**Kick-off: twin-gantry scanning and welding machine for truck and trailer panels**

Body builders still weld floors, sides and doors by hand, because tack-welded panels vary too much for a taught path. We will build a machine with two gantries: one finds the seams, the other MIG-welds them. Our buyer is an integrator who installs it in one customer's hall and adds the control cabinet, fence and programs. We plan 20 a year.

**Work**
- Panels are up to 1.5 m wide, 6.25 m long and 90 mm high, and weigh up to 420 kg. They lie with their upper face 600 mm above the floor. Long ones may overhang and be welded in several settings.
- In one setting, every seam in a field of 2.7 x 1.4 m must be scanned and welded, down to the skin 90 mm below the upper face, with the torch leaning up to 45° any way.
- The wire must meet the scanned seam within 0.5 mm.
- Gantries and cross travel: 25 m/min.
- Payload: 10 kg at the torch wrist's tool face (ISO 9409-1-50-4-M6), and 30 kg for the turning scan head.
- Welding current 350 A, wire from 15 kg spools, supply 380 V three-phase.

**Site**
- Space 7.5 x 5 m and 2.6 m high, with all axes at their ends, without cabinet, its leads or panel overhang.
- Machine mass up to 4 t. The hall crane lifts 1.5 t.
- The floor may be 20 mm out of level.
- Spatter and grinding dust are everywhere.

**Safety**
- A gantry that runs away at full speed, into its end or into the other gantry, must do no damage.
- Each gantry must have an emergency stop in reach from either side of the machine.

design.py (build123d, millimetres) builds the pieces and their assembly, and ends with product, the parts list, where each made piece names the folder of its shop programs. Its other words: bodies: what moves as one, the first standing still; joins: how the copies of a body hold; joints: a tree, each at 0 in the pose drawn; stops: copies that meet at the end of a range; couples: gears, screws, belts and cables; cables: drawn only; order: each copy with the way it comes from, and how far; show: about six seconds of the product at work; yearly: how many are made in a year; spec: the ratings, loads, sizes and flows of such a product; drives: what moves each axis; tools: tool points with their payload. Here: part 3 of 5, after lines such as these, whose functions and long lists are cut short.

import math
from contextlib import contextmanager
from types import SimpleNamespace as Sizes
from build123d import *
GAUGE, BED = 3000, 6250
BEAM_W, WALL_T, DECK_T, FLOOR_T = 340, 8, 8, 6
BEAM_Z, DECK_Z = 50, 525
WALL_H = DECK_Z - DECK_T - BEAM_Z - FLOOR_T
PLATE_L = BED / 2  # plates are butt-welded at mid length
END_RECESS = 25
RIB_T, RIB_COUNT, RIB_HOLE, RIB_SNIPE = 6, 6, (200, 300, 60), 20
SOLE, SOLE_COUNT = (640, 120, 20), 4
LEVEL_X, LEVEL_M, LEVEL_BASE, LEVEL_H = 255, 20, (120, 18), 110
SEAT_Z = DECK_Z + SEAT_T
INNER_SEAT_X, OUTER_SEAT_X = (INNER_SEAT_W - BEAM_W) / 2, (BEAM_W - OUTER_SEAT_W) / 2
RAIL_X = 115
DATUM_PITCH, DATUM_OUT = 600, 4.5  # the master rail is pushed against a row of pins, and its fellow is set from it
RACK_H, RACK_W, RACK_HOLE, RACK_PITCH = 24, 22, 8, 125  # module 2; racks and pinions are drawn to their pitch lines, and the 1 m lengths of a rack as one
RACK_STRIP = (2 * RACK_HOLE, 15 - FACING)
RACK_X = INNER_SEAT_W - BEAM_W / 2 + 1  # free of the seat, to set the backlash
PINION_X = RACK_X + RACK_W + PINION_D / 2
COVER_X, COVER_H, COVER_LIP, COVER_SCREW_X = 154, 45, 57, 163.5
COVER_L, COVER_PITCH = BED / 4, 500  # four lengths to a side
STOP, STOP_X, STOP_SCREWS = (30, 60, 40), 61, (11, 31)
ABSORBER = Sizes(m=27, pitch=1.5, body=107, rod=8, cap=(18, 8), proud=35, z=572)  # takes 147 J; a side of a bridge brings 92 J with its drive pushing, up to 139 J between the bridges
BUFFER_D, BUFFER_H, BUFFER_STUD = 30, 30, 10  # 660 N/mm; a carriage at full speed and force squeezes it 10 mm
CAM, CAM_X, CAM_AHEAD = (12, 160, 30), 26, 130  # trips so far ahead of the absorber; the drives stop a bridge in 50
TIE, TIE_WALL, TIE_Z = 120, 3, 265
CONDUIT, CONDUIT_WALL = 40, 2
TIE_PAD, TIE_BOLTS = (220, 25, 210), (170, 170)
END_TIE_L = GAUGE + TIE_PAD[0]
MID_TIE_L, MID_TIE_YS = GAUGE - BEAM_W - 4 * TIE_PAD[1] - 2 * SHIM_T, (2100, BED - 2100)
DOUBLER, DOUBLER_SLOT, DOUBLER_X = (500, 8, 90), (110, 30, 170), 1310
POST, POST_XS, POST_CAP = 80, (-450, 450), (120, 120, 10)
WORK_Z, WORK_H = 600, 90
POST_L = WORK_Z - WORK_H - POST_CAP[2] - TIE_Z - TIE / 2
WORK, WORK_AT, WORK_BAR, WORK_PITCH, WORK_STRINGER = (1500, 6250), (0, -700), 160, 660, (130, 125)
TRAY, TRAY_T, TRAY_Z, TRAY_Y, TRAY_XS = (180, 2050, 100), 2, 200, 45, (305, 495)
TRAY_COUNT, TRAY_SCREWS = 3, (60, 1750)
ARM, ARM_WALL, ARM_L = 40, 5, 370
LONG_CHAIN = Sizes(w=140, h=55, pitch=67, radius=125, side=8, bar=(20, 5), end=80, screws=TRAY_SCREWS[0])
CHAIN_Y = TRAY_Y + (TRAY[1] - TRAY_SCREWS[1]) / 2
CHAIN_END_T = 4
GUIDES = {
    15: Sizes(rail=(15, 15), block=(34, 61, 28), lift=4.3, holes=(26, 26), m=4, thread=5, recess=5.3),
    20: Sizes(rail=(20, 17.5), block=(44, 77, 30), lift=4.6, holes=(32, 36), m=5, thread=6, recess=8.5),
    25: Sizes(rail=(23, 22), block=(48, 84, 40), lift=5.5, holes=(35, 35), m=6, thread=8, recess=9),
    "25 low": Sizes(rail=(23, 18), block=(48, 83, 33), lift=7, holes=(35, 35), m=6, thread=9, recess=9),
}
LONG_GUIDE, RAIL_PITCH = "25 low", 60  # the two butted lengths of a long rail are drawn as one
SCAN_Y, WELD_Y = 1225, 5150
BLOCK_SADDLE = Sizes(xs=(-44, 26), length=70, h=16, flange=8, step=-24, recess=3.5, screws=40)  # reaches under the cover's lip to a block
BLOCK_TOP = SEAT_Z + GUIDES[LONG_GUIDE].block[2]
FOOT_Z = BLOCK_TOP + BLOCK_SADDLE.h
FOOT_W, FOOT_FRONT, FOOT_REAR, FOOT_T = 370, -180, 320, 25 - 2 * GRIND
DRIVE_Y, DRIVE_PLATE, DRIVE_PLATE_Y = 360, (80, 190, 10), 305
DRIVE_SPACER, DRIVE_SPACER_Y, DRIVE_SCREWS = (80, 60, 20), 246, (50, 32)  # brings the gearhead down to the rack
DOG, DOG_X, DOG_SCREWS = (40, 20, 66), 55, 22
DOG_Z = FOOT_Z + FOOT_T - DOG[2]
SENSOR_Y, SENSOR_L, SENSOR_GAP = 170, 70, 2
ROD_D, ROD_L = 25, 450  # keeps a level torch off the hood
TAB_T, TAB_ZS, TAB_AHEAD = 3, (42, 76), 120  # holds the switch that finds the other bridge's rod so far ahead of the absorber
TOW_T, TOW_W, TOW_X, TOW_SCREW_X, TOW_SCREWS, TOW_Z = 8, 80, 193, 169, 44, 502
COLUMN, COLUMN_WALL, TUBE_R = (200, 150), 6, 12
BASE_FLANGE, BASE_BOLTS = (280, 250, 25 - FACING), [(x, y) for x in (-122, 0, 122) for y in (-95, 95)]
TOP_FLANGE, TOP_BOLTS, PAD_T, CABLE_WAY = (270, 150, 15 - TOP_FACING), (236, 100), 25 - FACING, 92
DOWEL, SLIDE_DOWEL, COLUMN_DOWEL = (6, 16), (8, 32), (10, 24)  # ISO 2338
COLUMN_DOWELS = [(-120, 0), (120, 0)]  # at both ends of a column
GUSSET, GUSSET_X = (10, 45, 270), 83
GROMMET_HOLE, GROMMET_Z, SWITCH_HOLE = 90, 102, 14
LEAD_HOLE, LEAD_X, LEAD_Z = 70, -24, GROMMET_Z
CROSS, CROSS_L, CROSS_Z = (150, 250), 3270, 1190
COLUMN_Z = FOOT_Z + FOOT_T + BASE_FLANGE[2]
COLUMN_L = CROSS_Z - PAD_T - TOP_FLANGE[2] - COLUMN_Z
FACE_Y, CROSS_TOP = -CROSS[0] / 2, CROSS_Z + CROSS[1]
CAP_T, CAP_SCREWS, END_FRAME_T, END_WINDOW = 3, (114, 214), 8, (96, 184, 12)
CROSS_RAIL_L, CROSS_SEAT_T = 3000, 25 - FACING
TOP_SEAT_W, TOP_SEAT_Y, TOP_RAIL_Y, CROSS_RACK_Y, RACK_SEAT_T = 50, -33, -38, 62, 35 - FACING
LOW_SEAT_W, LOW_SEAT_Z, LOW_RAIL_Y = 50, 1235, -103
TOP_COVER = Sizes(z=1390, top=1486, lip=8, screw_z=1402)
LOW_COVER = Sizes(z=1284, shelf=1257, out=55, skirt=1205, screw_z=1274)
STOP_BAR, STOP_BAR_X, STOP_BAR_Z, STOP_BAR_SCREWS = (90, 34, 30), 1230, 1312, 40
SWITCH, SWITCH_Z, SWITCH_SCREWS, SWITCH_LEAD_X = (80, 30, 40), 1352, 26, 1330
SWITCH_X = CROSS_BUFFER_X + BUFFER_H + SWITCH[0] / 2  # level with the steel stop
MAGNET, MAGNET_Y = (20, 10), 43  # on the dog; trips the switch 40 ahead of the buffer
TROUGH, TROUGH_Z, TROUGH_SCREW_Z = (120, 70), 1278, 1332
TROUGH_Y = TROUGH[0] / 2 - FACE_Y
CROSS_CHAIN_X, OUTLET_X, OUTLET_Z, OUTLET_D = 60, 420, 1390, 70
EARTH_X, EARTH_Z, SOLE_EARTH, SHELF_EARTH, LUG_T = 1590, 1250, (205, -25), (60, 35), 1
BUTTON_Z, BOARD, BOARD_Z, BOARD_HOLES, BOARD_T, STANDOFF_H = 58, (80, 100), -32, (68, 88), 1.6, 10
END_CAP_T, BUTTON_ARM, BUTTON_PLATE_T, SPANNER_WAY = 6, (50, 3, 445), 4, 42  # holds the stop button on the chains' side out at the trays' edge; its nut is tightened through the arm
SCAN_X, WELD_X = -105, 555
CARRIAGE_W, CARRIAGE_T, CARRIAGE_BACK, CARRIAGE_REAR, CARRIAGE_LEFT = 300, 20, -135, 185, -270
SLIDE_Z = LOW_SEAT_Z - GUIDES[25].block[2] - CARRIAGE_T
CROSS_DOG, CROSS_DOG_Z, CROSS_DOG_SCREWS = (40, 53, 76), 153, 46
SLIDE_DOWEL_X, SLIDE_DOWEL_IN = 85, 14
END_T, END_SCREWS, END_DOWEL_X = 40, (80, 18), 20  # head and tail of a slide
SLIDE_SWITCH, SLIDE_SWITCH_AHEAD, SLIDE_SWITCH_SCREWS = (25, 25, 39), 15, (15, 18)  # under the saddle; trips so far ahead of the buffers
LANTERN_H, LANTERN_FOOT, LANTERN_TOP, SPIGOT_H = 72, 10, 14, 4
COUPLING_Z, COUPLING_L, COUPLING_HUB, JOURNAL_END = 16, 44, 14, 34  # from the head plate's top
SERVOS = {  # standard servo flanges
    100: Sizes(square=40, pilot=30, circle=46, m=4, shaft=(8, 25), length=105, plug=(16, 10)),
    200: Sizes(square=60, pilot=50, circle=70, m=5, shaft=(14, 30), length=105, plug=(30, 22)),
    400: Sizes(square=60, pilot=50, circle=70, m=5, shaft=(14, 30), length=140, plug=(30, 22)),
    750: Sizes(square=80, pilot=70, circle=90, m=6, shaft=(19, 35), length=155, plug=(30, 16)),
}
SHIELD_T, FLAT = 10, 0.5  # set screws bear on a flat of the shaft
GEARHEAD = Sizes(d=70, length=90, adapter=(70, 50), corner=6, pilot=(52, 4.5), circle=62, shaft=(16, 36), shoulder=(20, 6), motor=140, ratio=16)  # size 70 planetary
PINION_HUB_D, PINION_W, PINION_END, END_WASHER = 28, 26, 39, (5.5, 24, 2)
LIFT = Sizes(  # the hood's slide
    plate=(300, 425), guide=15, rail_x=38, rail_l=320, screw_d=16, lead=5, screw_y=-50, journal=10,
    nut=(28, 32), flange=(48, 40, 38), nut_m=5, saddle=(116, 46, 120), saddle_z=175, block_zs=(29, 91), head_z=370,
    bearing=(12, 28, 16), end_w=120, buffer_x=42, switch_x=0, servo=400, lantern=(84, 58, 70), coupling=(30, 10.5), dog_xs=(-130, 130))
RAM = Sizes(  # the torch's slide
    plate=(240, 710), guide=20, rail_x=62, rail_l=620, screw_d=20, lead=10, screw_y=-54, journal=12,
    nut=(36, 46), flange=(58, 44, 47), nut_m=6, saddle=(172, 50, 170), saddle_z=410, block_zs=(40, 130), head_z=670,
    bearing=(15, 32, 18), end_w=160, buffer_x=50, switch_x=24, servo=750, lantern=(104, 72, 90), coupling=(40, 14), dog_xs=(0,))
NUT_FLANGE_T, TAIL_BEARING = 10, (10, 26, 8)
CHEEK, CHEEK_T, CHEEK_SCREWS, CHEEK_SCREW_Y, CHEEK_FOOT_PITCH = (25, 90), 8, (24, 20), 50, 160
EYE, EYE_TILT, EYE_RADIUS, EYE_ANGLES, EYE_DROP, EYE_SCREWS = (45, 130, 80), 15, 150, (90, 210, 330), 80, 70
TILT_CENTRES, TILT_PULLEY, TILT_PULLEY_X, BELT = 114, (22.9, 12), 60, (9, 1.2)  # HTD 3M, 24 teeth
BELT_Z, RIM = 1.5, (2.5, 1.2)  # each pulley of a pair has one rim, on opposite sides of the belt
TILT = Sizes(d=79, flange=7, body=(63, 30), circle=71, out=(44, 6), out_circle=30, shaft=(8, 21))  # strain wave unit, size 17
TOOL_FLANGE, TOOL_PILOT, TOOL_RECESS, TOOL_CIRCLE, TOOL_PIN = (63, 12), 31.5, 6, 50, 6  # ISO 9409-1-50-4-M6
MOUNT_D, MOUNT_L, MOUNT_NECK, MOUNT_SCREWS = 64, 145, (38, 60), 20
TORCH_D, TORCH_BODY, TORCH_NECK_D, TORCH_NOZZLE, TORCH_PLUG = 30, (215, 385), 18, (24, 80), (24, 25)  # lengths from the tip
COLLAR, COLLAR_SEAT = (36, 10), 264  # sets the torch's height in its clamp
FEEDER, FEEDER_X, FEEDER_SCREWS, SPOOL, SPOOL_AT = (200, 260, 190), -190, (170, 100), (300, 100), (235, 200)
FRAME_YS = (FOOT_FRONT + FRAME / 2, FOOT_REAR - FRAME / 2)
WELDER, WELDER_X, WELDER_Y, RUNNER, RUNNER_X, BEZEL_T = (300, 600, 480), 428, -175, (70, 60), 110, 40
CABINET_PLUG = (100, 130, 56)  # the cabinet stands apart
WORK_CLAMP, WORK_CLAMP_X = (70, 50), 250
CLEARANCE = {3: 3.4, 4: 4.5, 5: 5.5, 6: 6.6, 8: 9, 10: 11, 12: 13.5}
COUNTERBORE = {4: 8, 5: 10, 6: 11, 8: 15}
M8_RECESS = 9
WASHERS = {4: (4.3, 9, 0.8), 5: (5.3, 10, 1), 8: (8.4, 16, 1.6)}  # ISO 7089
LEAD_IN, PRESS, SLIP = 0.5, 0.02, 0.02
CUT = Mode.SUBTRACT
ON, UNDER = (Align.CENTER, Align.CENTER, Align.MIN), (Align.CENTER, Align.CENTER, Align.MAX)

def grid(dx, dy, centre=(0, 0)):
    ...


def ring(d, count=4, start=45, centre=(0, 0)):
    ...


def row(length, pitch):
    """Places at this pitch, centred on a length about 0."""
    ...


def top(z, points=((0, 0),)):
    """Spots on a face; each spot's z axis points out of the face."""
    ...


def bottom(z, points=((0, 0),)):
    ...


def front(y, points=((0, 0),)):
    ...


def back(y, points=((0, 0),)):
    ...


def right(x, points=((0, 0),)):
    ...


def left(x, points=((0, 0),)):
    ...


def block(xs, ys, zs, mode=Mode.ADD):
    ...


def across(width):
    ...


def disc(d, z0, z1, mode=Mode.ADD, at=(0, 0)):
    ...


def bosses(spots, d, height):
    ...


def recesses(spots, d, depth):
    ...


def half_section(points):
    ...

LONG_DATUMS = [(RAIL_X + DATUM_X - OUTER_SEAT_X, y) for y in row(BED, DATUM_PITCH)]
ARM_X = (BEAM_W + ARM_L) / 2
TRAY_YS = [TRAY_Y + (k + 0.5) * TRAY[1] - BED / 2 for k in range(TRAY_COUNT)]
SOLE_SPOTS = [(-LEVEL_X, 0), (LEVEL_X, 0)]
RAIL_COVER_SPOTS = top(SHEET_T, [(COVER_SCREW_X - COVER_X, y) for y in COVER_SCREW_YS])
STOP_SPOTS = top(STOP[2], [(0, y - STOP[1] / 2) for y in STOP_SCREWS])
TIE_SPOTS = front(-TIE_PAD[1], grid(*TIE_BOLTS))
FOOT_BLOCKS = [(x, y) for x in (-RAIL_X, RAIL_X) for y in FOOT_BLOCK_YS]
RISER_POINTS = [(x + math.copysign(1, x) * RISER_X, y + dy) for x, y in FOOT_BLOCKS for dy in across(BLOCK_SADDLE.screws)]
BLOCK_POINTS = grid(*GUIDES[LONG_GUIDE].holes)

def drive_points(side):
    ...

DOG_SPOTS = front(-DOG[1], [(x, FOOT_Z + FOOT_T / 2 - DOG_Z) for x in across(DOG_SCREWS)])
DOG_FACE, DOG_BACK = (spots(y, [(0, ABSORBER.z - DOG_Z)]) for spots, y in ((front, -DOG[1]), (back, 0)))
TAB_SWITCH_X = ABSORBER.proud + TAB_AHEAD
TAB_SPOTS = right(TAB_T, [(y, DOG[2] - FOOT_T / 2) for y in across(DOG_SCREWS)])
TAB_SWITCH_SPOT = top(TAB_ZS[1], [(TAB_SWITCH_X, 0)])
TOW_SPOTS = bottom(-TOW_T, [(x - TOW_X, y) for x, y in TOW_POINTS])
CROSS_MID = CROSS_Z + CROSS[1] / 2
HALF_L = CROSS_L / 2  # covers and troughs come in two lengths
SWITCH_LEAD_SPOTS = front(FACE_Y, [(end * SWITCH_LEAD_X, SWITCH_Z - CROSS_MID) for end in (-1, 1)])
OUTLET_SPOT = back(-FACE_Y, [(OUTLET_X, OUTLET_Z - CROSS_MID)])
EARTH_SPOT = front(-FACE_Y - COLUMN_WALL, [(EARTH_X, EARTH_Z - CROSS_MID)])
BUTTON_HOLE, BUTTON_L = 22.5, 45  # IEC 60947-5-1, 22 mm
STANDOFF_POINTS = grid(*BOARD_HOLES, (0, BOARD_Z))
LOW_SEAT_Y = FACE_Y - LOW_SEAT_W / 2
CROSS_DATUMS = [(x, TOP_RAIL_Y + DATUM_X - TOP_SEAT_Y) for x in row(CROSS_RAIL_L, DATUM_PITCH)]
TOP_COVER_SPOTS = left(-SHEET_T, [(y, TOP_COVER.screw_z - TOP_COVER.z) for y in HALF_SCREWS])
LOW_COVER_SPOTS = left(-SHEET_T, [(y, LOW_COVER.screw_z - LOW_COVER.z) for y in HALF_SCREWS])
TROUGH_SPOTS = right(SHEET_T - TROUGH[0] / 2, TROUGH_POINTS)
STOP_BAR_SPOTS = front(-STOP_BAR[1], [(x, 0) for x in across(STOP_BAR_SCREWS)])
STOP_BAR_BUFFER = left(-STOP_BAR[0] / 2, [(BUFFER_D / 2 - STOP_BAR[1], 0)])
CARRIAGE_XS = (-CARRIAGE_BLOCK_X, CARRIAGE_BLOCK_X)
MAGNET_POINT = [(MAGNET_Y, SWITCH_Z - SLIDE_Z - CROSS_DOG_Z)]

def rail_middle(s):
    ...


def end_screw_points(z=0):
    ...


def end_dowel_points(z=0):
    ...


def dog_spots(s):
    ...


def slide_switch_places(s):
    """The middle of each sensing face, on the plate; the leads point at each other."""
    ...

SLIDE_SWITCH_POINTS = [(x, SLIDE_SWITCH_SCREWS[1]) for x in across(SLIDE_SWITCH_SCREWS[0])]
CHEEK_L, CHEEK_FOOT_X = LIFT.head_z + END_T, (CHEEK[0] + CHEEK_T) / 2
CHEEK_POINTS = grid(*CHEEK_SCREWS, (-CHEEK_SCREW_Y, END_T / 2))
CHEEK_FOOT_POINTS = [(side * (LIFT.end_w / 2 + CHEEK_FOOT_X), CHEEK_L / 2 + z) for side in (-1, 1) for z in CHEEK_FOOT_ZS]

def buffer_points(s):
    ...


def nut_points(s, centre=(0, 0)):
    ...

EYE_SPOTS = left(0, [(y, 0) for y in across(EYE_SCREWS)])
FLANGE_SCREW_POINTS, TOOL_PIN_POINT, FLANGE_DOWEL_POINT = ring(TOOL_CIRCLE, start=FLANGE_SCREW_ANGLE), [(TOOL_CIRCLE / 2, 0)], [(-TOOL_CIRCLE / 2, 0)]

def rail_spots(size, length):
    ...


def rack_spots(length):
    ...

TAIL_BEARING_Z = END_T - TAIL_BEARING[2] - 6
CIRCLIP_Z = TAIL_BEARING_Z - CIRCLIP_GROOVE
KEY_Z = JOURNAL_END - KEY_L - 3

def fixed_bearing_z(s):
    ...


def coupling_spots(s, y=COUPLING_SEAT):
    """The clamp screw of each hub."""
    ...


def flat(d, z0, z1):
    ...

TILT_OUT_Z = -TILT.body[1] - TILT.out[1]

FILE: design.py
def make_tilt_output():
    with BuildPart() as cup:
        disc(TILT.out[0] - 0.02, TILT_OUT_Z, -0.5)
        disc(TILT.out[0] + 9.9, 4.05 - TILT.body[1], 11.95 - TILT.body[1])
        disc(TILT.out[0] - 2, TILT_OUT_Z + 16, 0, CUT)
        recesses(bottom(TILT_OUT_Z, ring(TILT.out_circle, 6, 30)), 5, 12)
    return cup.part


def make_tilt_generator():
    with BuildPart() as generator:
        disc(TILT.out[0] - 2.2, -10, -0.1)
        disc(TILT.shaft[0], -10, TILT.shaft[1])
        flat(TILT.shaft[0], TILT.flange + 2, TILT.shaft[1])
    return generator.part


OUTER_RIM_Z = 2 * BELT_Z + BELT[0] - RIM[1]


def pulley_screw_z(size):
    return size[1] - 6


def make_pulley(size, bore, rim_z=0):
    """Pulleys and belts are drawn to their pitch lines, without teeth"""
    d, w = size
    with BuildPart() as pulley:
        disc(d, 0, w)
        disc(d + 2 * RIM[0], rim_z, rim_z + RIM[1])
        disc(bore, 0, w, CUT)
        recesses(right(d / 2, [(0, pulley_screw_z(size))]), 4, d / 2)
    return pulley.part


def make_belt(size, centres):
    with BuildPart() as belt:
        with BuildSketch():
            SlotCenterToCenter(centres, size[0] + 2 * BELT[1])
            SlotCenterToCenter(centres, size[0], mode=CUT)
        extrude(amount=BELT[0])
    return belt.part


# ================================================================ bought: energy chains
def chain_course(c, lower, upper, rise):
    """An energy chain's middle line: from its fixed end along the tray, round its bend and back to its towed end."""
    mid, high, end = c.h / 2, c.h / 2 + 2 * c.radius, lower - upper
    with BuildLine() as course:
        Line((-c.end / 2, mid), (lower, mid))
        ThreePointArc((lower, mid), (lower + c.radius, mid + c.radius), (lower, high))
        if rise:
            knee = ((lower + end + c.end / 2) / 2, high + rise / 2)
            TangentArc((lower, high), knee, tangent=(-1, 0))
            TangentArc(knee, (end + c.end / 2, high + rise), tangent=(1, 0), tangent_from_first=False)
        Line((end + c.end / 2 if rise else lower, high + rise), (end - c.end / 2, high + rise))
    return course.wire()


def make_chain_run(c, run, keep):
    course, (lower, upper, rise), towed = chain_course(c, *run), run, keep is Keep.TOP
    count, parting = int((course.length - 2 * c.end) / c.pitch), c.h + 1 + 0.2 * towed
    links = [Location(course.position_at(u), course.tangent_angle_at(u)) for u in ((c.end + k * c.pitch) / course.length for k in range(count + 1))]
    bars = [link * Pos(0, way * (c.h - c.bar[1] - inset) / 2) for link in links for way, inset in ((1, 3), (-1, 7))]
    bars = [bar for bar in bars if (bar.position.Y > parting + c.bar[0] if towed else bar.position.Y < c.h - c.bar[1] / 2)]
    y, z = (lower - upper, 2 * c.radius + rise) if towed else (0, 0)
    with BuildSketch(Plane.YZ.offset(-c.w / 2)) as side:
        trace(course, line_width=c.h)
        split(bisect_by=Plane.ZX.offset(parting), keep=keep)
        with Locations(*[link * Pos(c.pitch / 2, 0) for link in links[:-1] if (link.position.Y > parting + c.pitch if towed else link.position.Y < c.h / 2 + 1)]):
            Circle(c.h / 7, mode=CUT)  # pivots
    with BuildSketch(Plane.YZ.offset(1 - c.w / 2)) as crossbars:
        with Locations(*bars):
            Rectangle(*c.bar)
    with BuildPart() as chain:
        block(across(c.w - 2), (y - c.end / 2, y + c.end / 2), (z, z + CHAIN_END_T))
        recesses(top(z + CHAIN_END_T, [(x, y) for x in across(c.screws)]), CLEARANCE[5], CHAIN_END_T)
        with Locations((0, 0, 0), (c.w - c.side, 0, 0)):
            add(extrude(side.sketch, c.side, dir=(1, 0, 0), mode=Mode.PRIVATE))
        extrude(crossbars.sketch, c.w - 2, dir=(1, 0, 0))
    return chain.part


def make_chain_bed(c, run):
    """The run that lies in the tray."""
    return make_chain_run(c, run, Keep.BOTTOM)


def make_chain_loop(c, run):
    """The bend and the upper run, which travel with what tows them"""
    return make_chain_run(c, run, Keep.TOP)


TOW_RISE = TOW_Z - TRAY_Z - TRAY_T - 2 * LONG_CHAIN.radius
SCAN_BEND_Y, WELD_BEND_Y, SCAN_BEND_X, WELD_BEND_X = 3570, 5760, -1040, -710
SCAN_RUN = (SCAN_BEND_Y - CHAIN_Y, SCAN_BEND_Y - SCAN_Y, TOW_RISE)
WELD_RUN = (WELD_BEND_Y - CHAIN_Y, WELD_BEND_Y - WELD_Y, TOW_RISE)
SCAN_CROSS_RUN = (CROSS_CHAIN_X - SCAN_BEND_X, SCAN_X - SCAN_BEND_X, 0)
WELD_CROSS_RUN = (CROSS_CHAIN_X - WELD_BEND_X, WELD_X - WELD_BEND_X, 0)


# ================================================================ bought: sensors and the welding set
SWITCH_SPOTS = front(-SWITCH[1], [(0, z) for z in across(SWITCH_SCREWS)])


def make_limit_switch():
    with BuildPart() as switch:
        block(across(SWITCH[0] - 24), (-SWITCH[1], 0), across(SWITCH[2]))
        fillet(switch.edges().filter_by(Axis.Y), 2)
        bosses(left(12 - SWITCH[0] / 2, [(-SWITCH[1] / 2, 0)]), 24, 12)
        bosses(right(SWITCH[0] / 2 - 12, [(-SWITCH[1] / 2, 0)]), 12, 12)
        recesses(SWITCH_SPOTS, CLEARANCE[4], SWITCH[1])
    return switch.part


def make_round_switch():
    with BuildPart() as switch:
        disc(12, 0, SENSOR_L)
    return switch.part


MAGNET_SEAT = 5.5


def make_switch_magnet():
    with BuildPart() as magnet:
        disc(MAGNET[0], 0, MAGNET[1])
        disc(CLEARANCE[4], 0, MAGNET_SEAT, CUT)
        disc(COUNTERBORE[4], MAGNET_SEAT, MAGNET[1], CUT)
    return magnet.part


SLIDE_SWITCH_SEAT = 17
SLIDE_SWITCH_END = SLIDE_SWITCH[2] - SLIDE_SWITCH[0] / 2


def make_slide_switch():
    w, h, _ = SLIDE_SWITCH
    with BuildPart() as switch:
        block(across(w), (-h, 0), (-w / 2, SLIDE_SWITCH_END))
        recesses(front(-h, SLIDE_SWITCH_POINTS), CLEARANCE[4], h)
        recesses(front(-h, SLIDE_SWITCH_POINTS), COUNTERBORE[4], h - SLIDE_SWITCH_SEAT)
    return switch.part


def make_cabinet_plug():
    """Its cables enter at y = 0."""
    w, length, h = CABINET_PLUG
    with BuildPart() as plug:
        block(across(w), (-length, -20), (0, h))
        fillet(plug.edges().filter_by(Axis.Y), 8)
        bosses(back(-20, [(0, h / 2)]), h - 2, 20)  # gland
        with Locations(*[(x, 20 - length, h / 2) for x in across(w)]):
            Box(12, 16, 24)  # latches
    return plug.part


def make_work_clamp():
    """Its pole face lies at z = 0."""
    d, h = WORK_CLAMP
    with BuildPart() as clamp:
        disc(d, 0, h / 2)
        disc(d / 2, h / 2, h)
        block(across(d), across(10), (h - 12, h))  # switches the magnet
    return clamp.part


def make_stop_button():
    with BuildPart() as button:
        revolve(half_section([(0, -BUTTON_L), (10, -BUTTON_L), (10, -16), (11, -16), (11, 0), (15, 0), (15, 10), (9, 12), (9, 18), (20, 20), (20, 26), (12, 31), (0, 32)]), Axis.Z)
    return button.part


def make_line_sensor():
    w, length, h = EYE
    with BuildPart() as sensor:
        block((0, w), across(length), across(h))
        fillet(sensor.edges().filter_by(Axis.X), 8)
        recesses(bottom(-h / 2, [(w / 2, -38)]), 30, 3)  # camera window
        recesses(bottom(-h / 2, [(w / 2, 42)]), 16, 3)  # laser window
        recesses(EYE_SPOTS, 5, 12)
    return sensor.part


MOUNT_FLANGE_T = 10
MOUNT_THREADS = bottom(-MOUNT_L, [(x, 0) for x in across(MOUNT_SCREWS)])


def make_crash_mount():
    """Drawn as one piece, though its lower half gives way on a knock"""
    neck_d, neck_l = MOUNT_NECK
    with BuildPart() as mount:
        disc(TOOL_FLANGE[0], -MOUNT_FLANGE_T, 0)
        disc(TOOL_PILOT - SLIP, 0, SPIGOT_H)
        disc(neck_d, -MOUNT_L, 0)
        disc(MOUNT_D, 13 - MOUNT_L, -neck_l)
        recesses(top(0, ring(TOOL_CIRCLE)), CLEARANCE[6], MOUNT_FLANGE_T)
        recesses(top(-neck_l, ring(TOOL_CIRCLE)), COUNTERBORE[6], MOUNT_L)
        bosses(top(0, TOOL_PIN_POINT), TOOL_PIN - SLIP, TOOL_PIN)
        recesses(MOUNT_THREADS, 5, 12)
    return mount.part

def make_torch():
    """Its origin is the wire's tip. It is straight, so it need not be clocked."""
    (low, high), (nozzle_d, nozzle_l) = TORCH_BODY, TORCH_NOZZLE
    with BuildPart() as torch:
        disc(1.2, 0, nozzle_l)  # wire
        revolve(half_section([(0, 12), (8, 12), (nozzle_d / 2, 35), (nozzle_d / 2, nozzle_l), (0, nozzle_l)]), Axis.Z)
        disc(TORCH_NECK_D, nozzle_l, low)
        disc(TORCH_D - 0.02, low, high)
        disc(COLLAR[0], COLLAR_SEAT, COLLAR_SEAT + COLLAR[1])
        disc(TORCH_PLUG[0], high, high + TORCH_PLUG[1])  # takes liner, gas and current in line
    return torch.part


FEEDER_BASE_T = 6


def make_wire_feeder():
    w, length, h = FEEDER
    with BuildPart() as feeder:
        block(across(w), across(length), (0, FEEDER_BASE_T))
        with BuildSketch(Plane.YZ):
            Polygon((30 - length / 2, 0), (length / 2 - 60, 0), (length / 2 - 60, h + 130), (-40, h + 130), (-length / 2, h), (-length / 2, h - 60), align=None)
        extrude(amount=w / 2 - 35, both=True)
        with BuildSketch(Plane.YZ.offset(-SPOOL[1] / 2)):
            with Locations(((SPOOL_AT[0] + 40) / 2, SPOOL_AT[1])):
                SlotCenterToCenter(SPOOL_AT[0] - 40, 70)  # spool arm
        extrude(amount=-10)
        bosses(right(-SPOOL[1] / 2, [SPOOL_AT]), 52, SPOOL[1])
        bosses(right(SPOOL[1] / 2, [SPOOL_AT]), 75, 12)  # spool nut
        with BuildLine(Plane.YZ.offset(42 - w / 2)) as handle:
            FilletPolyline((8 - length / 2, h - 30), (-70, h + 290), (150, h + 310), (150, SPOOL_AT[1]), radius=40)
        with BuildSketch(Plane(handle.line @ 0, z_dir=handle.line % 0)):
            Circle(6)
        sweep(path=handle.line)
        recesses(top(FEEDER_BASE_T, grid(*FEEDER_SCREWS)), CLEARANCE[6], FEEDER_BASE_T)
    return feeder.part


def make_wire_spool():
    d, w = SPOOL
    with BuildPart() as spool:
        revolve(half_section([(26, 0), (d / 2, 0), (d / 2, 4), (d / 2 - 15, 4), (d / 2 - 15, w - 4), (d / 2, w - 4), (d / 2, w), (26, w)]), Axis.Z)
    return spool.part


WELDER_THREADS = bottom(0, [(x, y - WELDER_Y) for x in (-RUNNER_X, RUNNER_X) for y in FRAME_YS])
WELDER_SOCKETS, WELDER_SOCKET_L = [(70 - 32 * k, 490 - 32 * k) for k in range(5)], 12  # feeder control, command, mains, work and welding leads
GRILLE_Z, PANEL_Z, FRONT_LEAN, FASCIA_W = (165, 320), (350, 500), 22, 210


def welder_front(inset=0):
    low, high = RUNNER[1], RUNNER[1] + WELDER[2]
    with BuildSketch(Plane.YZ) as profile:
        Polygon((inset, low), (BEZEL_T, low), (BEZEL_T, high), (inset + FRONT_LEAN, high), (inset, GRILLE_Z[1]), align=None)
    return profile.sketch


def make_power_source():
    w, length, h = WELDER
    with BuildPart() as case:
        block(across(w), (BEZEL_T, length), (RUNNER[1], RUNNER[1] + h))
        fillet(case.edges().filter_by(Axis.Y).group_by(Axis.Z)[-1], 12)
        for x in (-RUNNER_X, RUNNER_X):
            block((x - RUNNER[0] / 2, x + RUNNER[0] / 2), (0, length), (0, RUNNER[1]))
        with Locations(*[(x, BEZEL_T + 55, 110 + 17 * k) for x in across(w) for k in range(15)]):
            Box(8, 80, 8, mode=CUT)  # vents
        with Locations(Pos(-w / 4, length / 5, RUNNER[1] + h + 20) * Rot(90, 0, 0)):
            Torus(20, 4.5)  # lifting eye
        bosses(back(length, WELDER_SOCKETS), 35, WELDER_SOCKET_L)
        recesses(WELDER_THREADS, 8, 20)
    return case.part


def make_power_source_bezel():
    with BuildPart() as bezel:
        extrude(welder_front(), WELDER[0] / 2, both=True)
        block(across(FASCIA_W), (0, BEZEL_T - 5), (RUNNER[1] + 20, RUNNER[1] + WELDER[2]), CUT)
        block(across(WELDER[0]), (0, BEZEL_T - 5), GRILLE_Z, CUT)
    return bezel.part


PANEL_Y = 26


def make_power_source_fascia():
    with BuildPart() as fascia:
        extrude(welder_front(), FASCIA_W / 2, both=True)
        block(across(WELDER[0]), (0, BEZEL_T), GRILLE_Z)
        block(across(WELDER[0]), (0, BEZEL_T - 5), (RUNNER[1] + 20, RUNNER[1] + WELDER[2]), Mode.INTERSECT)
        with Locations(*[(0, 0, GRILLE_Z[0] + 20 + 28 * k) for k in range(5)]):
            Box(WELDER[0] - 50, 36, 12, mode=CUT)  # louvres
        block(across(FASCIA_W - 16), (0, PANEL_Y), PANEL_Z, CUT)
        block(across(FASCIA_W - 16), (0, 20), (RUNNER[1] + 28, GRILLE_Z[0] - 8), CUT)
        bosses(front(20, [(x, 122) for x in (-66, -20, 20, 66)]), 30, 16)  # output and control sockets
    return fascia.part


def make_power_source_panel():
    with BuildPart() as panel:
        block(across(FASCIA_W - 16), (PANEL_Y - 3, PANEL_Y), PANEL_Z)
        bosses(front(PANEL_Y - 3, [(x, PANEL_Z[1] - 55) for x in (10, 60)]), 24, 14)
        with Locations(*[(x, PANEL_Y - 3, PANEL_Z[1] - 22) for x in (-55, 10, 60)]):
            Box(36, 2, 18, mode=CUT)  # displays
    return panel.part


WORK_SKIN, WORK_BAY_YS = 3, [WORK[1] / 2 + y + 75 for y in row(WORK[1] - WORK_PITCH / 2, WORK_PITCH)]


def make_workpiece():
    """A trailer floor, upside down."""
    (w, length), (stringer_w, stringer_x) = WORK, WORK_STRINGER
    with BuildPart() as floor:
        block(across(w), (0, length), (0, WORK_H))
        with Locations(*[(0, y, WORK_SKIN) for y in WORK_BAY_YS]):
            Box(w - 2 * WORK_BAR, WORK_PITCH - WORK_BAR, WORK_H, align=ON, mode=CUT)
        block((stringer_x - stringer_w / 2, stringer_x + stringer_w / 2), (0, length), (0, WORK_H - 10))
    return floor.part


# ================================================================ assembly plan: each copy with its place, body, joins and way in
# Screws on bridges, carriages and heads go in with medium thread locker.
PLACES, BODIES, JOINS, ORDER, JOINTS, COUPLES, STOPS, DRIVES = {}, {"frame": []}, [], [], [], [], [], []
benches = [ORDER]
UP, DOWN, FRONT, BACK, RIGHT, LEFT = (0, 0, 1), (0, 0, -1), (0, -1, 0), (0, 1, 0), (1, 0, 0), (-1, 0, 0)
FLIP, HALF_TURN, QUARTER_TURN = Rot(180, 0, 0), Rot(0, 0, 180), Rot(0, 0, 90)


def rounded(vector):
    return [round(v, 4) + 0.0 for v in vector]


def toward(place, way=UP):
    return rounded((place * Pos(*way)).position - place.position)


def copy(piece, body, place):
    PLACES.setdefault(piece, []).append(place)
    name = f"{piece}-{len(PLACES[piece])}"
    BODIES.setdefault(body, []).append(name)
    return name


def step(names, way, travel):
    benches[-1].append({"put": list(names), "from": list(way), "travel": travel})
    return names


def put(piece, body, place, way=UP, travel=300):
    return step([copy(piece, body, place)], way, travel)[0]


def put_by_path(piece, body, place, *moves):
    benches[-1].append({"put": [copy(piece, body, place)], "path": list(moves)})


def put_all(piece, body, places, way=UP, travel=300):
    return step([copy(piece, body, place) for place in places], way, travel)


def put_unit(parts, place, way=UP, travel=300):
    """The parts of one bought unit, each with its body."""
    return step([copy(piece, body, place) for piece, body in parts.items()], way, travel)


def screw(piece, body, place, spots, travel=None):
    places = [place * spot for spot in spots]
    return put_all(piece, body, places, toward(places[0]), travel or int(piece.rpartition("x")[2]) + 5)


def screw_on_washers(m, length, body, place, spots, travel=None):
    screw(f"Washer M{m}", body, place, spots, travel or 10)
    screw(f"Cap screw M{m}x{length}", body, place, [spot * Pos(0, 0, WASHERS[m][2]) for spot in spots], travel)


def fit_earth(body, at, length):
    """A ring lug on bare metal, under a screw of its own."""
    put("Earth lug", body, at, toward(at), 10)
    screw(f"Button screw M6x{length}", body, at, top(LUG_T))
    return at


def press_dowels(piece, body, place, spots, into):
    """Each spot is a dowel's inner end."""
    dowels = screw(piece, body, place, spots, 40)
    join("press", into, dowels)
    return dowels


def join(kind, names, others):
    JOINS.extend([a, b, kind] for a in ([names] if isinstance(names, str) else names) for b in ([others] if isinstance(others, str) else others))


@contextmanager
def bench(name):
    """Steps that are done aside; the group is put in later as @name."""
    benches.append([])
    yield "@" + name
    steps = benches.pop()
    ORDER.append({"group": name, "steps": steps})


def joint(name, kind, on, moves, place, axis, **more):
    JOINTS.append({"name": name, "type": kind, "on": on, "moves": moves, "at": rounded(place.position), "axis": list(axis), **more})


def spins(body, on, place, follows, ratio, between):
    """A shaft that turns with a joint, through a bought reducer, rack or ball screw."""
    joint(body, "hinge", on, body, place, toward(place))
    COUPLES.append({"follows": body, "drive": follows, "ratio": ratio, "between": between, "unit": True})


def drive(axis, by, rated, speed, peak=None, brake=False):
    DRIVES.append({"joint": axis, "by": by, "rated": rated, "peak": peak or 3 * rated, "speed": speed, "brake": brake})


def stop(axis, at, between):
    STOPS.append({"joint": axis, "at": at, "between": between})


# ---------------------------------------------------------------- ranges, from buffer to buffer
# Each side of a bridge is mastered on its own cam, Y and Z on their switches, R, C and B by creeping against their stops.
BUFFER_Y = STOP[1] + ABSORBER.proud
BRIDGE_GAP = FOOT_REAR - FOOT_FRONT + 2 * DOG[1] + ROD_L + ABSORBER.proud
X1_LOW, X2_HIGH = BUFFER_Y + DOG[1] - FOOT_FRONT - SCAN_Y, BED - BUFFER_Y - DOG[1] - FOOT_REAR - WELD_Y
X1_HIGH, X2_LOW = WELD_Y + X2_HIGH - BRIDGE_GAP - SCAN_Y, SCAN_Y + X1_LOW + BRIDGE_GAP - WELD_Y
SCANNER = Sizes(name="scanner", n=1, x=SCAN_X, y=SCAN_Y, slide=LIFT, prefix="Lift", tray=1, tow="Long tow", chain="Scanner", run=SCAN_RUN, cross_run=SCAN_CROSS_RUN)
WELDING = Sizes(name="welding", n=2, x=WELD_X, y=WELD_Y, slide=RAM, prefix="Ram", tray=0, tow="Short tow", chain="Welding", run=WELD_RUN, cross_run=WELD_CROSS_RUN)
for b in (SCANNER, WELDING):
    b.bridge, b.carriage, b.saddle, b.at = f"{b.name} bridge", f"{b.name} carriage", f"{b.name} saddle", Pos(0, b.y, 0)
    b.carriage_at = Pos(b.x, b.y, 0)
    b.slide_at = Pos(b.x, b.y + CARRIAGE_BACK - CARRIAGE_T, SLIDE_Z)
CAM_YS = [y + SENSOR_Y + way * (CAM_AHEAD - CAM[1] / 2) for y, way in ((SCAN_Y + X1_LOW, 1), (WELD_Y + X2_HIGH, -1))]
BEAMS = {1: Pos(GAUGE / 2, BED / 2, 0), -1: Pos(-GAUGE / 2, BED / 2, 0) * HALF_TURN}
SIDE_NAME = {1: "right", -1: "left"}


def weld_floor_beam(side):
    at, wall_z, halves = BEAMS[side], BEAM_Z + FLOOR_T, across(PLATE_L)
    outward = toward(at, RIGHT)
    inward = toward(at, LEFT)
    with bench(f"{SIDE_NAME[side]} floor beam") as beam:
        floors = [put("Beam floor", "frame", at * Pos(0, y, BEAM_Z)) for y in halves]
        join("weld", floors[0], floors[1])
        sole_places = [at * Pos(0, (BED - SOLE[1]) * (k / (SOLE_COUNT - 1) - 0.5), BEAM_Z - SOLE[2]) for k in range(SOLE_COUNT)]
        soles = put_all("Sole", "frame", sole_places, DOWN)
        ribs = put_all("Diaphragm", "frame", [at * Pos(0, BED * ((k + 1) / (RIB_COUNT + 1) - 0.5), wall_z + WALL_H / 2) for k in range(RIB_COUNT)], UP, 500)
        ends = put_all("Beam end", "frame", [at * Pos(0, end * (BED / 2 - END_RECESS - WALL_T / 2), wall_z) for end in (-1, 1)], UP, 500)
        walls, decks = {}, []
        for k, y in enumerate(halves):
            mine = ribs[k * RIB_COUNT // 2:(k + 1) * RIB_COUNT // 2] + [ends[k]]
            join("weld", floors[k], mine + soles[k * SOLE_COUNT // 2:(k + 1) * SOLE_COUNT // 2])
            for face, way in ((-1, inward), (1, outward)):
                walls[face, k] = put("Beam wall", "frame", at * Pos(face * (BEAM_W - WALL_T) / 2, y, wall_z), way)
                join("weld", walls[face, k], mine + [floors[k]])
        for k, y in enumerate(halves):
            decks.append(put("Beam deck", "frame", at * Pos(0, y, DECK_Z - DECK_T)))
            join("weld", decks[k], [walls[-1, k], walls[1, k]])
        for face in (-1, 1):
            join("weld", walls[face, 0], walls[face, 1])
        join("weld", decks[0], decks[1])
        seats = [put(piece, "frame", at * Pos(x, 0, DECK_Z)) for piece, x in (("Inner seat", INNER_SEAT_X), ("Rack strip", RACK_X + RACK_HOLE), ("Outer seat", OUTER_SEAT_X))]
        join("weld", seats, decks)
        for k, turn in enumerate((Rot(0, 0, 0), HALF_TURN)):
            place = at * turn * Pos(0, END_RECESS - BED / 2, TIE_Z)
            join("weld", put("Tie pad", "frame", place, toward(place, FRONT)), ends[k])
        for k, y in enumerate(MID_TIE_YS):
            join("weld", put("Tie pad", "frame", at * Pos(-BEAM_W / 2, y - BED / 2, TIE_Z) * Rot(0, 0, -90), inward), walls[-1, k])
        for y, deck in zip(CAM_YS, decks[::side]):
            join("weld", put("End cam", "frame", Pos(side * (GAUGE / 2 + CAM_X), y, DECK_Z)), deck)
        if side > 0:
            for y in (y + dy for y in TRAY_YS for dy in across(TRAY_SCREWS[1])):
                join("weld", put("Tray arm", "frame", at * Pos(ARM_X, y, TRAY_Z - ARM / 2), outward), walls[1, int(y > 0)])
        press_dowels("Dowel", "frame", at * Pos(OUTER_SEAT_X, 0, SEAT_Z), top(DATUM_OUT - DOWEL[1], LONG_DATUMS), seats[-1])
    step([beam], UP, 600)
    studs = [place * Pos(x, 0, 0) * Rot(0, 0, 180 * (k >= SOLE_COUNT / 2)) for k, place in enumerate(sole_places) for x, _ in SOLE_SPOTS]
    put_all("Levelling foot", "frame", [Pos(0, 0, SOLE[2] - BEAM_Z) * stud for stud in studs], DOWN, LEVEL_H)
    put_all("Lock nut M20", "frame", [stud * Pos(0, 0, SOLE[2]) for stud in studs], UP, LEVEL_H - BEAM_Z + 5)


def weld_posts(tie, at):
    caps = []
    for x in POST_XS:
        post = put("Work post", "frame", at * Pos(x, 0, (TIE + POST_L) / 2) * Rot(0, 90, 0))
        caps.append(put("Post cap", "frame", at * Pos(x, 0, TIE / 2 + POST_L)))
        join("weld", post, [tie, caps[-1]])
    return caps


def fit_ties():
    caps = []
    for name, end in (("near tie", Pos(0, 0, TIE_Z)), ("far tie", Pos(0, BED, TIE_Z) * HALF_TURN)):
        at, flanges, way = end * Pos(0, -TIE_PAD[1] - TIE / 2, 0), [end * Pos(x, 0, 0) for x in across(GAUGE)], toward(end, FRONT)
        with bench(name) as group:
            tie = put("End tie", "frame", at)
            join("weld", tie, put_all("Tie flange", "frame", flanges, toward(end, BACK)))
            join("weld", tie, put_all("Tie doubler", "frame", [at * Rot(0, turn, 0) * Pos(DOUBLER_X, -TIE / 2, 0) for turn in (0, 180)], way))
            if name == "near tie":
                join("weld", tie, put_all("Tie conduit", "frame", [at * Pos(0, y, TIE_WALL + (CONDUIT - TIE) / 2) for y in across(CONDUIT + 6)], RIGHT, END_TIE_L + 50))
                caps += weld_posts(tie, at)
        step([group], way, 300)
        for flange in flanges:
            screw("Cap screw M12x45", "frame", flange, TIE_SPOTS)
    for k, y in enumerate(MID_TIE_YS):
        at = Pos(0, y, TIE_Z)
        flanges = [at * Rot(0, 0, turn) * Pos(0, MID_TIE_L / 2 + TIE_PAD[1], 0) for turn in (90, -90)]
        with bench(f"middle tie {k + 1}") as group:
            tie = put("Middle tie", "frame", at)
            for flange in flanges:
                join("weld", tie, put("Tie flange", "frame", flange, toward(flange, BACK)))
            caps += weld_posts(tie, at)
        step([group], UP, 600)
        put_all("Tie shim", "frame", flanges, UP, 400)
        for flange in flanges:
            screw("Cap screw M12x45", "frame", flange, TIE_SPOTS)
    return caps


def fit_track(side):
    """Rails, rack, blocks, stops and covers of one floor beam."""
    at = BEAMS[side]
    for x in (RAIL_X, -RAIL_X):
        put("Long rail", "frame", at * Pos(x, 0, SEAT_Z))
        screw("Cap screw M6x20", "frame", at * Pos(x, 0, SEAT_Z), rail_spots(LONG_GUIDE, BED))
    rack_at = at * Pos(RACK_X, 0, DECK_Z + RACK_STRIP[1])
    rack = put("Long rack", "frame", rack_at)
    screw("Cap screw M6x25", "frame", rack_at, rack_spots(BED))
    for b, way, travel in ((SCANNER, FRONT, SCAN_Y + 400), (WELDING, BACK, BED - WELD_Y + 300)):
        blocks = [Pos(side * GAUGE / 2 + x, b.y + y, SEAT_Z) * Rot(0, 0, 180 * (x < 0)) for x, y in FOOT_BLOCKS]
        put_all("Foot block", b.bridge, blocks, way, travel)
        saddles = [place * Pos(0, 0, BLOCK_TOP - SEAT_Z) for place in blocks]
        put_all("Block saddle", b.bridge, saddles, UP, 50)
        screw("Button screw M6x12", b.bridge, Pos(), [place * spot for place in saddles for spot in top(BLOCK_SADDLE.flange - BLOCK_SADDLE.recess, BLOCK_POINTS)])
    stops = []
    for y, turn in ((STOP[1] / 2, 0), (BED - STOP[1] / 2, 180)):
        place = Pos(side * (GAUGE / 2 + STOP_X), y, SEAT_Z) * Rot(0, 0, turn)
        stops.append(put("End stop", "frame", place))
        screw("Cap screw M8x55", "frame", place, STOP_SPOTS)
    for place in (at * turn * Pos(COVER_X, y, SEAT_Z) for turn in (Rot(0, 0, 0), HALF_TURN) for y in row(BED, COVER_L)):
        put("Rail cover", "frame", place, toward(place, RIGHT), 100)
        screw("Button screw M4x8", "frame", place, RAIL_COVER_SPOTS)
    return rack, stops


def fit_rack_drive(name, body, at, axis, rack, hand):
    """Gear motor and pinion on the plate that was put before: 1.27 N m x 16 x 0.94 on a 25.5 mm radius give 750 N."""
    pinion_body, rotor_body = f"{name} pinion", f"{name} rotor"
    *_, motor, shaft, rotor = put_unit({"Gearhead": body, "Gearhead adapter": body, "Travel motor": body, "Gearhead shaft": pinion_body, "Travel rotor": rotor_body}, at)
    screw("Sunk screw M5x20", body, at, bottom(-DRIVE_PLATE[2], ring(GEARHEAD.circle)))
    pinion = put("Pinion", pinion_body, at, DOWN, 60)
    screw("End washer", pinion_body, at, bottom(END_WASHER[2] - PINION_END), 10)
    screw("Button screw M5x12", pinion_body, at, bottom(-PINION_END))
    spins(pinion_body, body, at, axis, hand * 2.25, [pinion, rack])
    spins(rotor_body, body, at, pinion_body, GEARHEAD.ratio, [rotor, shaft])
    drive(axis, [motor, rotor], 750, 500)


def travel_drive_at(b, side):
    return Pos(side * (GAUGE / 2 + PINION_X), b.y + DRIVE_Y, FOOT_Z - DRIVE_SPACER[2])


def foot_switch_at(b, side):
    return Pos(side * (GAUGE / 2 + CAM_X), b.y + SENSOR_Y, DECK_Z + CAM[2] + SENSOR_GAP)


def build_dog(name, body, at, with_rod):
    """Gives the group, and the copy that meets a stop or the other bridge."""
    with bench(name) as group:
        put("Rod dog" if with_rod else "Foot dog", body, at)
        nose = put("Buffer rod" if with_rod else "Shock absorber", body, at * DOG_FACE[0], toward(at, FRONT), 120)
        screw("Cap screw M12x40" if with_rod else "Absorber nut", body, at, DOG_BACK, 100)
    return group, nose


def fit_gap_switch(b, dog_at):
    at = dog_at * Pos(0, -DOG[1], 0) * Rot(0, 0, -90)
    put("Switch tab", b.bridge, at, BACK, 50)
    screw("Cap screw M8x35", b.bridge, at, TAB_SPOTS)
    b.gap_switch_at = at * Pos(TAB_SWITCH_X, 0, ABSORBER.z + ROD_D / 2 + SENSOR_GAP - DOG_Z)
    put("Proximity switch", b.bridge, b.gap_switch_at, UP, SENSOR_L)
    screw("Switch nut", b.bridge, at, TAB_SWITCH_SPOT, 40)
    screw("Switch nut", b.bridge, at, bottom(TAB_ZS[1] - TAB_T, [(TAB_SWITCH_X, 0)]), 45)


def fit_foot(b, side, rack):
    at, body = Pos(side * GAUGE / 2, b.y, FOOT_Z), b.bridge
    dogs = [at * Pos(side * DOG_X, y, DOG_Z - FOOT_Z) * Rot(0, 0, turn) for y, turn in ((FOOT_FRONT, 0), (FOOT_REAR, 180))]
    tow_at, name = at * Pos(TOW_X, 0, 0), f"{b.name} {SIDE_NAME[side]}"
    groups, noses = zip(build_dog(f"{name} front dog", body, dogs[0], b is WELDING), build_dog(f"{name} rear dog", body, dogs[1], False))
    if side > 0:
        with bench(f"{b.name} tow bracket") as tow:
            arm = put(f"{b.tow} arm", body, tow_at)
            join("weld", arm, put(f"{b.tow} gusset", body, tow_at * Pos(TOW_T / 2, 0, TOW_Z - FOOT_Z), RIGHT))
    with bench(f"{name} foot") as foot:
        put("Drive plate", body, at * Pos(side * PINION_X, DRIVE_PLATE_Y, -DRIVE_SPACER[2]))
        fit_rack_drive(name, body, travel_drive_at(b, side), f"X{b.n}", rack, side)
        put("Drive spacer", body, at * Pos(side * PINION_X, DRIVE_SPACER_Y, 0), UP, 50)
        plate = put(f"{SIDE_NAME[side].title()} foot", body, at, FRONT, 200)
        screw_on_washers(8, 55, body, at, top(FOOT_T, drive_points(side)))
        press_dowels("Column dowel", body, at, top(FOOT_T - COLUMN_DOWEL[1] / 2, COLUMN_DOWELS), plate)
        for place, group in zip(dogs, groups):
            step([group], toward(place, FRONT), 150)
            if b is SCANNER and side > 0 and place is dogs[1]:
                fit_gap_switch(b, place)
            else:
                screw("Cap screw M8x35", body, place, DOG_SPOTS)
        if side > 0:
            step([tow], DOWN, 100)
            screw("Cap screw M6x20", body, tow_at, TOW_SPOTS)
        put("Proximity switch", body, foot_switch_at(b, side), UP, SENSOR_L)
        screw("Switch nut", body, at, top(FOOT_T, [(side * CAM_X, SENSOR_Y)]), 15)
    step([foot], UP, 300)
    screw("Cap screw M8x30", body, at, top(FOOT_T - M8_RECESS, RISER_POINTS))
    column_at = Pos(side * GAUGE / 2, b.y, COLUMN_Z) * Rot(0, 0, 90 - 90 * side)
    with bench(f"{name} column") as group:
        base = put("Base flange", body, column_at * Pos(0, 0, -BASE_FLANGE[2]))
        column = put(f"{SIDE_NAME[side].title()} column", body, column_at)
        flange = put("Top flange", body, column_at * Pos(0, 0, COLUMN_L))
        join("weld", column, [base, flange])
        for turn in (column_at, column_at * HALF_TURN):
            join("weld", put_all("Column gusset", body, [turn * Pos(x, COLUMN[1] / 2, 0) for x in (-GUSSET_X, GUSSET_X)], toward(turn, BACK)), [base, column])
        press_dowels("Column dowel", body, column_at, top(COLUMN_L, COLUMN_DOWELS), flange)
    step([group], UP, 300)
    screw("Cap screw M12x40", body, column_at, top(0, BASE_BOLTS))
    screw("Column grommet" if side > 0 else "Left grommet", body, column_at, right(COLUMN[0] / 2, [(0, GROMMET_Z)]), 20)
    if side > 0:
        screw("Lead grommet", body, column_at, back(COLUMN[1] / 2, [(LEAD_X, LEAD_Z)]), 20)
    return noses


def fit_crossbeam(b):
    at, body = b.at, b.bridge
    ends = {end: at * Pos(end * CROSS_L / 2, 0, CROSS_MID) * Rot(0, 0, 90 * end) * Rot(90, 0, 0) for end in (-1, 1)}
    with bench(f"{b.name} crossbeam") as group:
        beam = put("Crossbeam", body, at * Pos(0, 0, CROSS_MID))
        join("weld", beam, put_all("Crossbeam pad", body, [at * Pos(x, 0, CROSS_Z - PAD_T) for x in across(GAUGE)], DOWN))
        join("weld", beam, [put("End frame", body, place, toward(place), 50) for place in ends.values()])
        seat = put("Top seat", body, at * Pos(0, TOP_SEAT_Y, CROSS_TOP))
        join("weld", beam, seat)
        join("weld", beam, put("Cross rack seat", body, at * Pos(0, CROSS_RACK_Y - RACK_HOLE, CROSS_TOP)))
        join("weld", beam, put("Low seat", body, at * Pos(0, LOW_SEAT_Y, LOW_SEAT_Z), FRONT))
        press_dowels("Dowel", body, at * Pos(0, TOP_SEAT_Y, CROSS_TOP + CROSS_SEAT_T), top(DATUM_OUT - DOWEL[1], CROSS_DATUMS), seat)
        for place in (at * Pos(0, TOP_RAIL_Y, CROSS_TOP + CROSS_SEAT_T) * QUARTER_TURN, at * Pos(0, LOW_RAIL_Y, LOW_SEAT_Z) * FLIP * QUARTER_TURN):
            put("Cross rail", body, place, toward(place), 100)
            screw("Cap screw M6x25", body, place, rail_spots(25, CROSS_RAIL_L), 100)
            put_all("Carriage block", b.carriage, [Pos(b.x + x, 0, 0) * place for x in CARRIAGE_XS], RIGHT, CROSS_L / 2 - b.x + 200)
        b.earth_at = fit_earth(body, at * Pos(0, 0, CROSS_MID) * EARTH_SPOT[0] * HALF_TURN, 8)
        screw("Switch grommet", body, at * Pos(0, 0, CROSS_MID), SWITCH_LEAD_SPOTS, 80)
        screw("Outlet grommet", body, at * Pos(0, 0, CROSS_MID), OUTLET_SPOT, 20)
    step([group], UP, 300)
    for x in across(GAUGE):
        screw("Cap screw M12x25", body, at * Pos(x, 0, COLUMN_Z + COLUMN_L), bottom(0, grid(*TOP_BOLTS)))
    rack_at = at * Pos(0, CROSS_RACK_Y, CROSS_TOP + RACK_SEAT_T) * Rot(0, 0, -90)
    b.rack = put("Cross rack", body, rack_at)
    screw("Cap screw M6x25", body, rack_at, rack_spots(CROSS_RAIL_L))
    for x in row(CROSS_L, HALF_L):
        for piece, y, z, way, spots in (("Top cover", FACE_Y, TOP_COVER.z, FRONT, TOP_COVER_SPOTS), ("Low cover", FACE_Y, LOW_COVER.z, FRONT, LOW_COVER_SPOTS), ("Trough", TROUGH_Y, TROUGH_Z, BACK, TROUGH_SPOTS)):
            place = at * Pos(x, y, z) * QUARTER_TURN
            put(piece, body, place, way, 100)
            screw("Button screw M4x8", body, place, spots)
    b.cross_buffers = []
    for end in (-1, 1):
        turn = Rot(0, 90 - 90 * end, 0)
        bar_at, switch_at = at * Pos(end * STOP_BAR_X, FACE_Y, STOP_BAR_Z) * turn, at * Pos(end * SWITCH_X, FACE_Y, SWITCH_Z) * turn
        put("Stop bar", body, bar_at, FRONT, 100)
        screw("Cap screw M8x40", body, bar_at, STOP_BAR_SPOTS)
        b.cross_buffers += screw("Buffer", body, bar_at, STOP_BAR_BUFFER, 15)
        put("Limit switch", body, switch_at, FRONT, 100)
        screw("Cap screw M4x35", body, switch_at, SWITCH_SPOTS)
    with bench(f"{b.name} end cap") as group:
        cap = put("End cap", body, ends[1])
        arm = put("Button arm", body, ends[1] * Pos(0, BUTTON_Z, END_CAP_T + BUTTON_ARM[2] / 2) * Rot(0, 90, 0), RIGHT)
        plate = put("Button plate", body, ends[1] * Pos(0, BUTTON_Z, END_CAP_T + BUTTON_ARM[2]), RIGHT)
        join("weld", arm, [cap, plate])
        b.button_at = ends[1] * Pos(0, BUTTON_Z, END_CAP_T + BUTTON_ARM[2] + BUTTON_PLATE_T)
        put("Stop button", body, b.button_at, RIGHT, 60)
        screw("Button nut", body, b.button_at, bottom(-BUTTON_PLATE_T), 500)
    step([group], RIGHT, 100)
    with bench(f"{b.name} wiring cap") as group:
        cap = put("Wiring cap", body, ends[-1], LEFT, 100)
        join("press", cap, put_all("Stand-off", body, [ends[-1] * spot for spot in bottom(CAP_T, STANDOFF_POINTS)], LEFT, 20))
        screw("Stop button", body, ends[-1], top(CAP_T, [(0, BUTTON_Z)]), 60)
        screw("Button nut", body, ends[-1], bottom(0, [(0, BUTTON_Z)]), 60)
        b.board_at = ends[-1] * bottom(CAP_T - STANDOFF_H, [(0, BOARD_Z)])[0]
        put("Junction board", body, b.board_at, RIGHT, 50)
        screw("Cap screw M3x8", body, b.board_at, top(BOARD_T, grid(*BOARD_HOLES)))
    step([group], LEFT, 100)
    for end, length, t in ((1, 12, END_CAP_T), (-1, 10, CAP_T)):
        screw(f"Button screw M5x{length}", body, ends[end], top(t, grid(*CAP_SCREWS)))


def facing(at, way):
    """The place turned about its own z axis, so that its x axis points this way."""
    return Location(Plane(at.position, x_dir=way, z_dir=toward(at)))


def fit_servo(prefix, watts, body, rotor_body, at, flat_way, travel=100):
    _, motor, rotor = step([copy(f"{prefix} motor shield", body, at), copy(f"{prefix} motor", body, at), copy(f"{prefix} rotor", rotor_body, facing(at, flat_way))], toward(at), travel)
    screw(f"Cap screw M{SERVOS[watts].m}x{16 if watts < 400 else 20}", body, at, top(SHIELD_T, ring(SERVOS[watts].circle)))
    return [motor, rotor]


def fit_slide_end(b, piece, z, way, buffer_spots):
    """Head or tail: screwed on, lined up with the nut, then dowelled."""
    at, body = b.slide_at, b.carriage
    end = put(f"{b.prefix} {piece}", body, at * Pos(0, 0, z), way, 100)
    screw("Cap screw M8x30", body, at, back(CARRIAGE_T - M8_RECESS, end_screw_points(z)))
    press_dowels("Slide dowel", body, at, back(-SLIDE_DOWEL_IN, end_dowel_points(z)), end)
    return screw("Buffer", body, at, buffer_spots, BUFFER_STUD + 2)[:1]

def build_slide(b, fit_saddle):
    """The upright ball-screw slide on its plate."""
    s, at, p, body, shaft, axis = b.slide, b.slide_at, b.prefix, b.carriage, f"{b.name} screw", f"Z{b.n}"
    guide, on_screw, head_top = GUIDES[s.guide], at * Pos(0, s.screw_y, 0), s.head_z + END_T
    with bench(f"{b.name} slide") as slide:
        put(f"{p} plate", body, at, BACK)
        dogs = [at * Pos(x, CARRIAGE_T, CROSS_DOG_Z) for x in s.dog_xs]
        b.dogs = put_all("Carriage dog", body, dogs, BACK, 100)
        screw("Cap screw M8x35", body, at, dog_spots(s))
        for place in (dogs[0] * left(-CROSS_DOG[0] / 2, MAGNET_POINT)[0], dogs[-1] * right(CROSS_DOG[0] / 2, MAGNET_POINT)[0]):
            put("Switch magnet", body, place, toward(place), 20)
            screw("Cap screw M4x12", body, place, top(MAGNET_SEAT))
        for place in slide_switch_places(s):
            put("Slide switch", body, at * place, FRONT, 50)
            screw("Cap screw M4x25", body, at * place, front(-SLIDE_SWITCH_SEAT, SLIDE_SWITCH_POINTS))
        for x in (-s.rail_x, s.rail_x):
            rail_at = at * Pos(x, 0, rail_middle(s)) * Rot(90, 0, 0)
            put(f"{p} rail", body, rail_at, FRONT, 100)
            screw(f"Cap screw M{guide.m}x20", body, rail_at, rail_spots(s.guide, s.rail_l))
            put_all(f"{p} block", b.saddle, [at * Pos(x, 0, s.saddle_z + z) * Rot(90, 0, 0) for z in s.block_zs], UP, s.plate[1] - s.saddle_z + 100)
        buffers = fit_slide_end(b, "tail", 0, FRONT, top(END_T, buffer_points(s)))
        saddle = fit_saddle()
        nut_at = on_screw * Pos(0, 0, s.saddle_z + s.saddle[2])
        spindle, nut = step([copy(f"{p} screw", shaft, on_screw), copy(f"{p} nut", b.saddle, nut_at)], UP, 700)
        screw(f"Cap screw M{s.nut_m}x20", b.saddle, nut_at, top(NUT_FLANGE_T, nut_points(s)))
        inner, _ = put_unit({"Tail bearing inner ring": shaft, "Tail bearing outer ring": body}, on_screw * Pos(0, 0, TAIL_BEARING_Z), DOWN, 40)
        join("press", inner, spindle)
        join("snap", put("Tail circlip", shaft, on_screw * Pos(0, 0, CIRCLIP_Z), DOWN, 40), spindle)
        buffers += fit_slide_end(b, "head", s.head_z, UP, bottom(s.head_z, buffer_points(s)))
        bearing_at = on_screw * Pos(0, 0, fixed_bearing_z(s))
        put_unit({f"{p} bearing inner ring": shaft, f"{p} bearing outer ring": body}, bearing_at, UP, 100)
        put(f"{p} lock nut", shaft, bearing_at * Pos(0, 0, s.bearing[2]), UP, 60)
        lantern_at = on_screw * Pos(0, 0, head_top)
        put(f"{p} key", shaft, lantern_at * Pos(0, 0, KEY_Z), LEFT, 20)
        put(f"{p} lantern", body, lantern_at, UP, 100)
        screw("Cap screw M5x20", body, lantern_at, top(LANTERN_FOOT, ring(s.lantern[2], start=0)))
        coupling_at = lantern_at * Pos(0, 0, COUPLING_Z)
        coupling = put(f"{p} coupling", shaft, coupling_at, UP, 100)
        b.motor_at = lantern_at * Pos(0, 0, LANTERN_H) * Rot(0, 0, 0 if s is LIFT else 180)
        motor = fit_servo(p, s.servo, body, shaft, b.motor_at, LEFT)
        screw("Cap screw M4x12", shaft, coupling_at, coupling_spots(s), 50)
        join("clamp", coupling, [spindle, motor[1]])
        if s is LIFT:
            for piece, side, turn, face in (("Lift cheek", 1, FLIP, right), ("Left cheek", -1, HALF_TURN, left)):
                put(piece, body, at * Pos(side * s.end_w / 2, 0, CHEEK_L / 2) * turn, FRONT, 200)
                screw("Cap screw M4x16", body, at, face(side * (s.end_w / 2 + CHEEK_T), CHEEK_POINTS))
            screw("Cap screw M5x20", body, at, front(-CHEEK_T, CHEEK_FOOT_POINTS), 100)
    reach = [END_T + BUFFER_H - s.saddle_z, s.head_z - BUFFER_H - s.saddle_z - s.saddle[2]]
    joint(axis, "slide", body, b.saddle, nut_at, UP, range=reach)
    for end, buffer in zip(reach, buffers):
        stop(axis, end, [saddle, buffer])
    spins(shaft, body, on_screw, axis, -360 / s.lead, [spindle, nut])
    drive(axis, motor, *((1430, 83) if s is LIFT else (1350, 250)), brake=True)  # 1.27 or 2.4 N m x 2 pi / lead x 0.9
    return slide
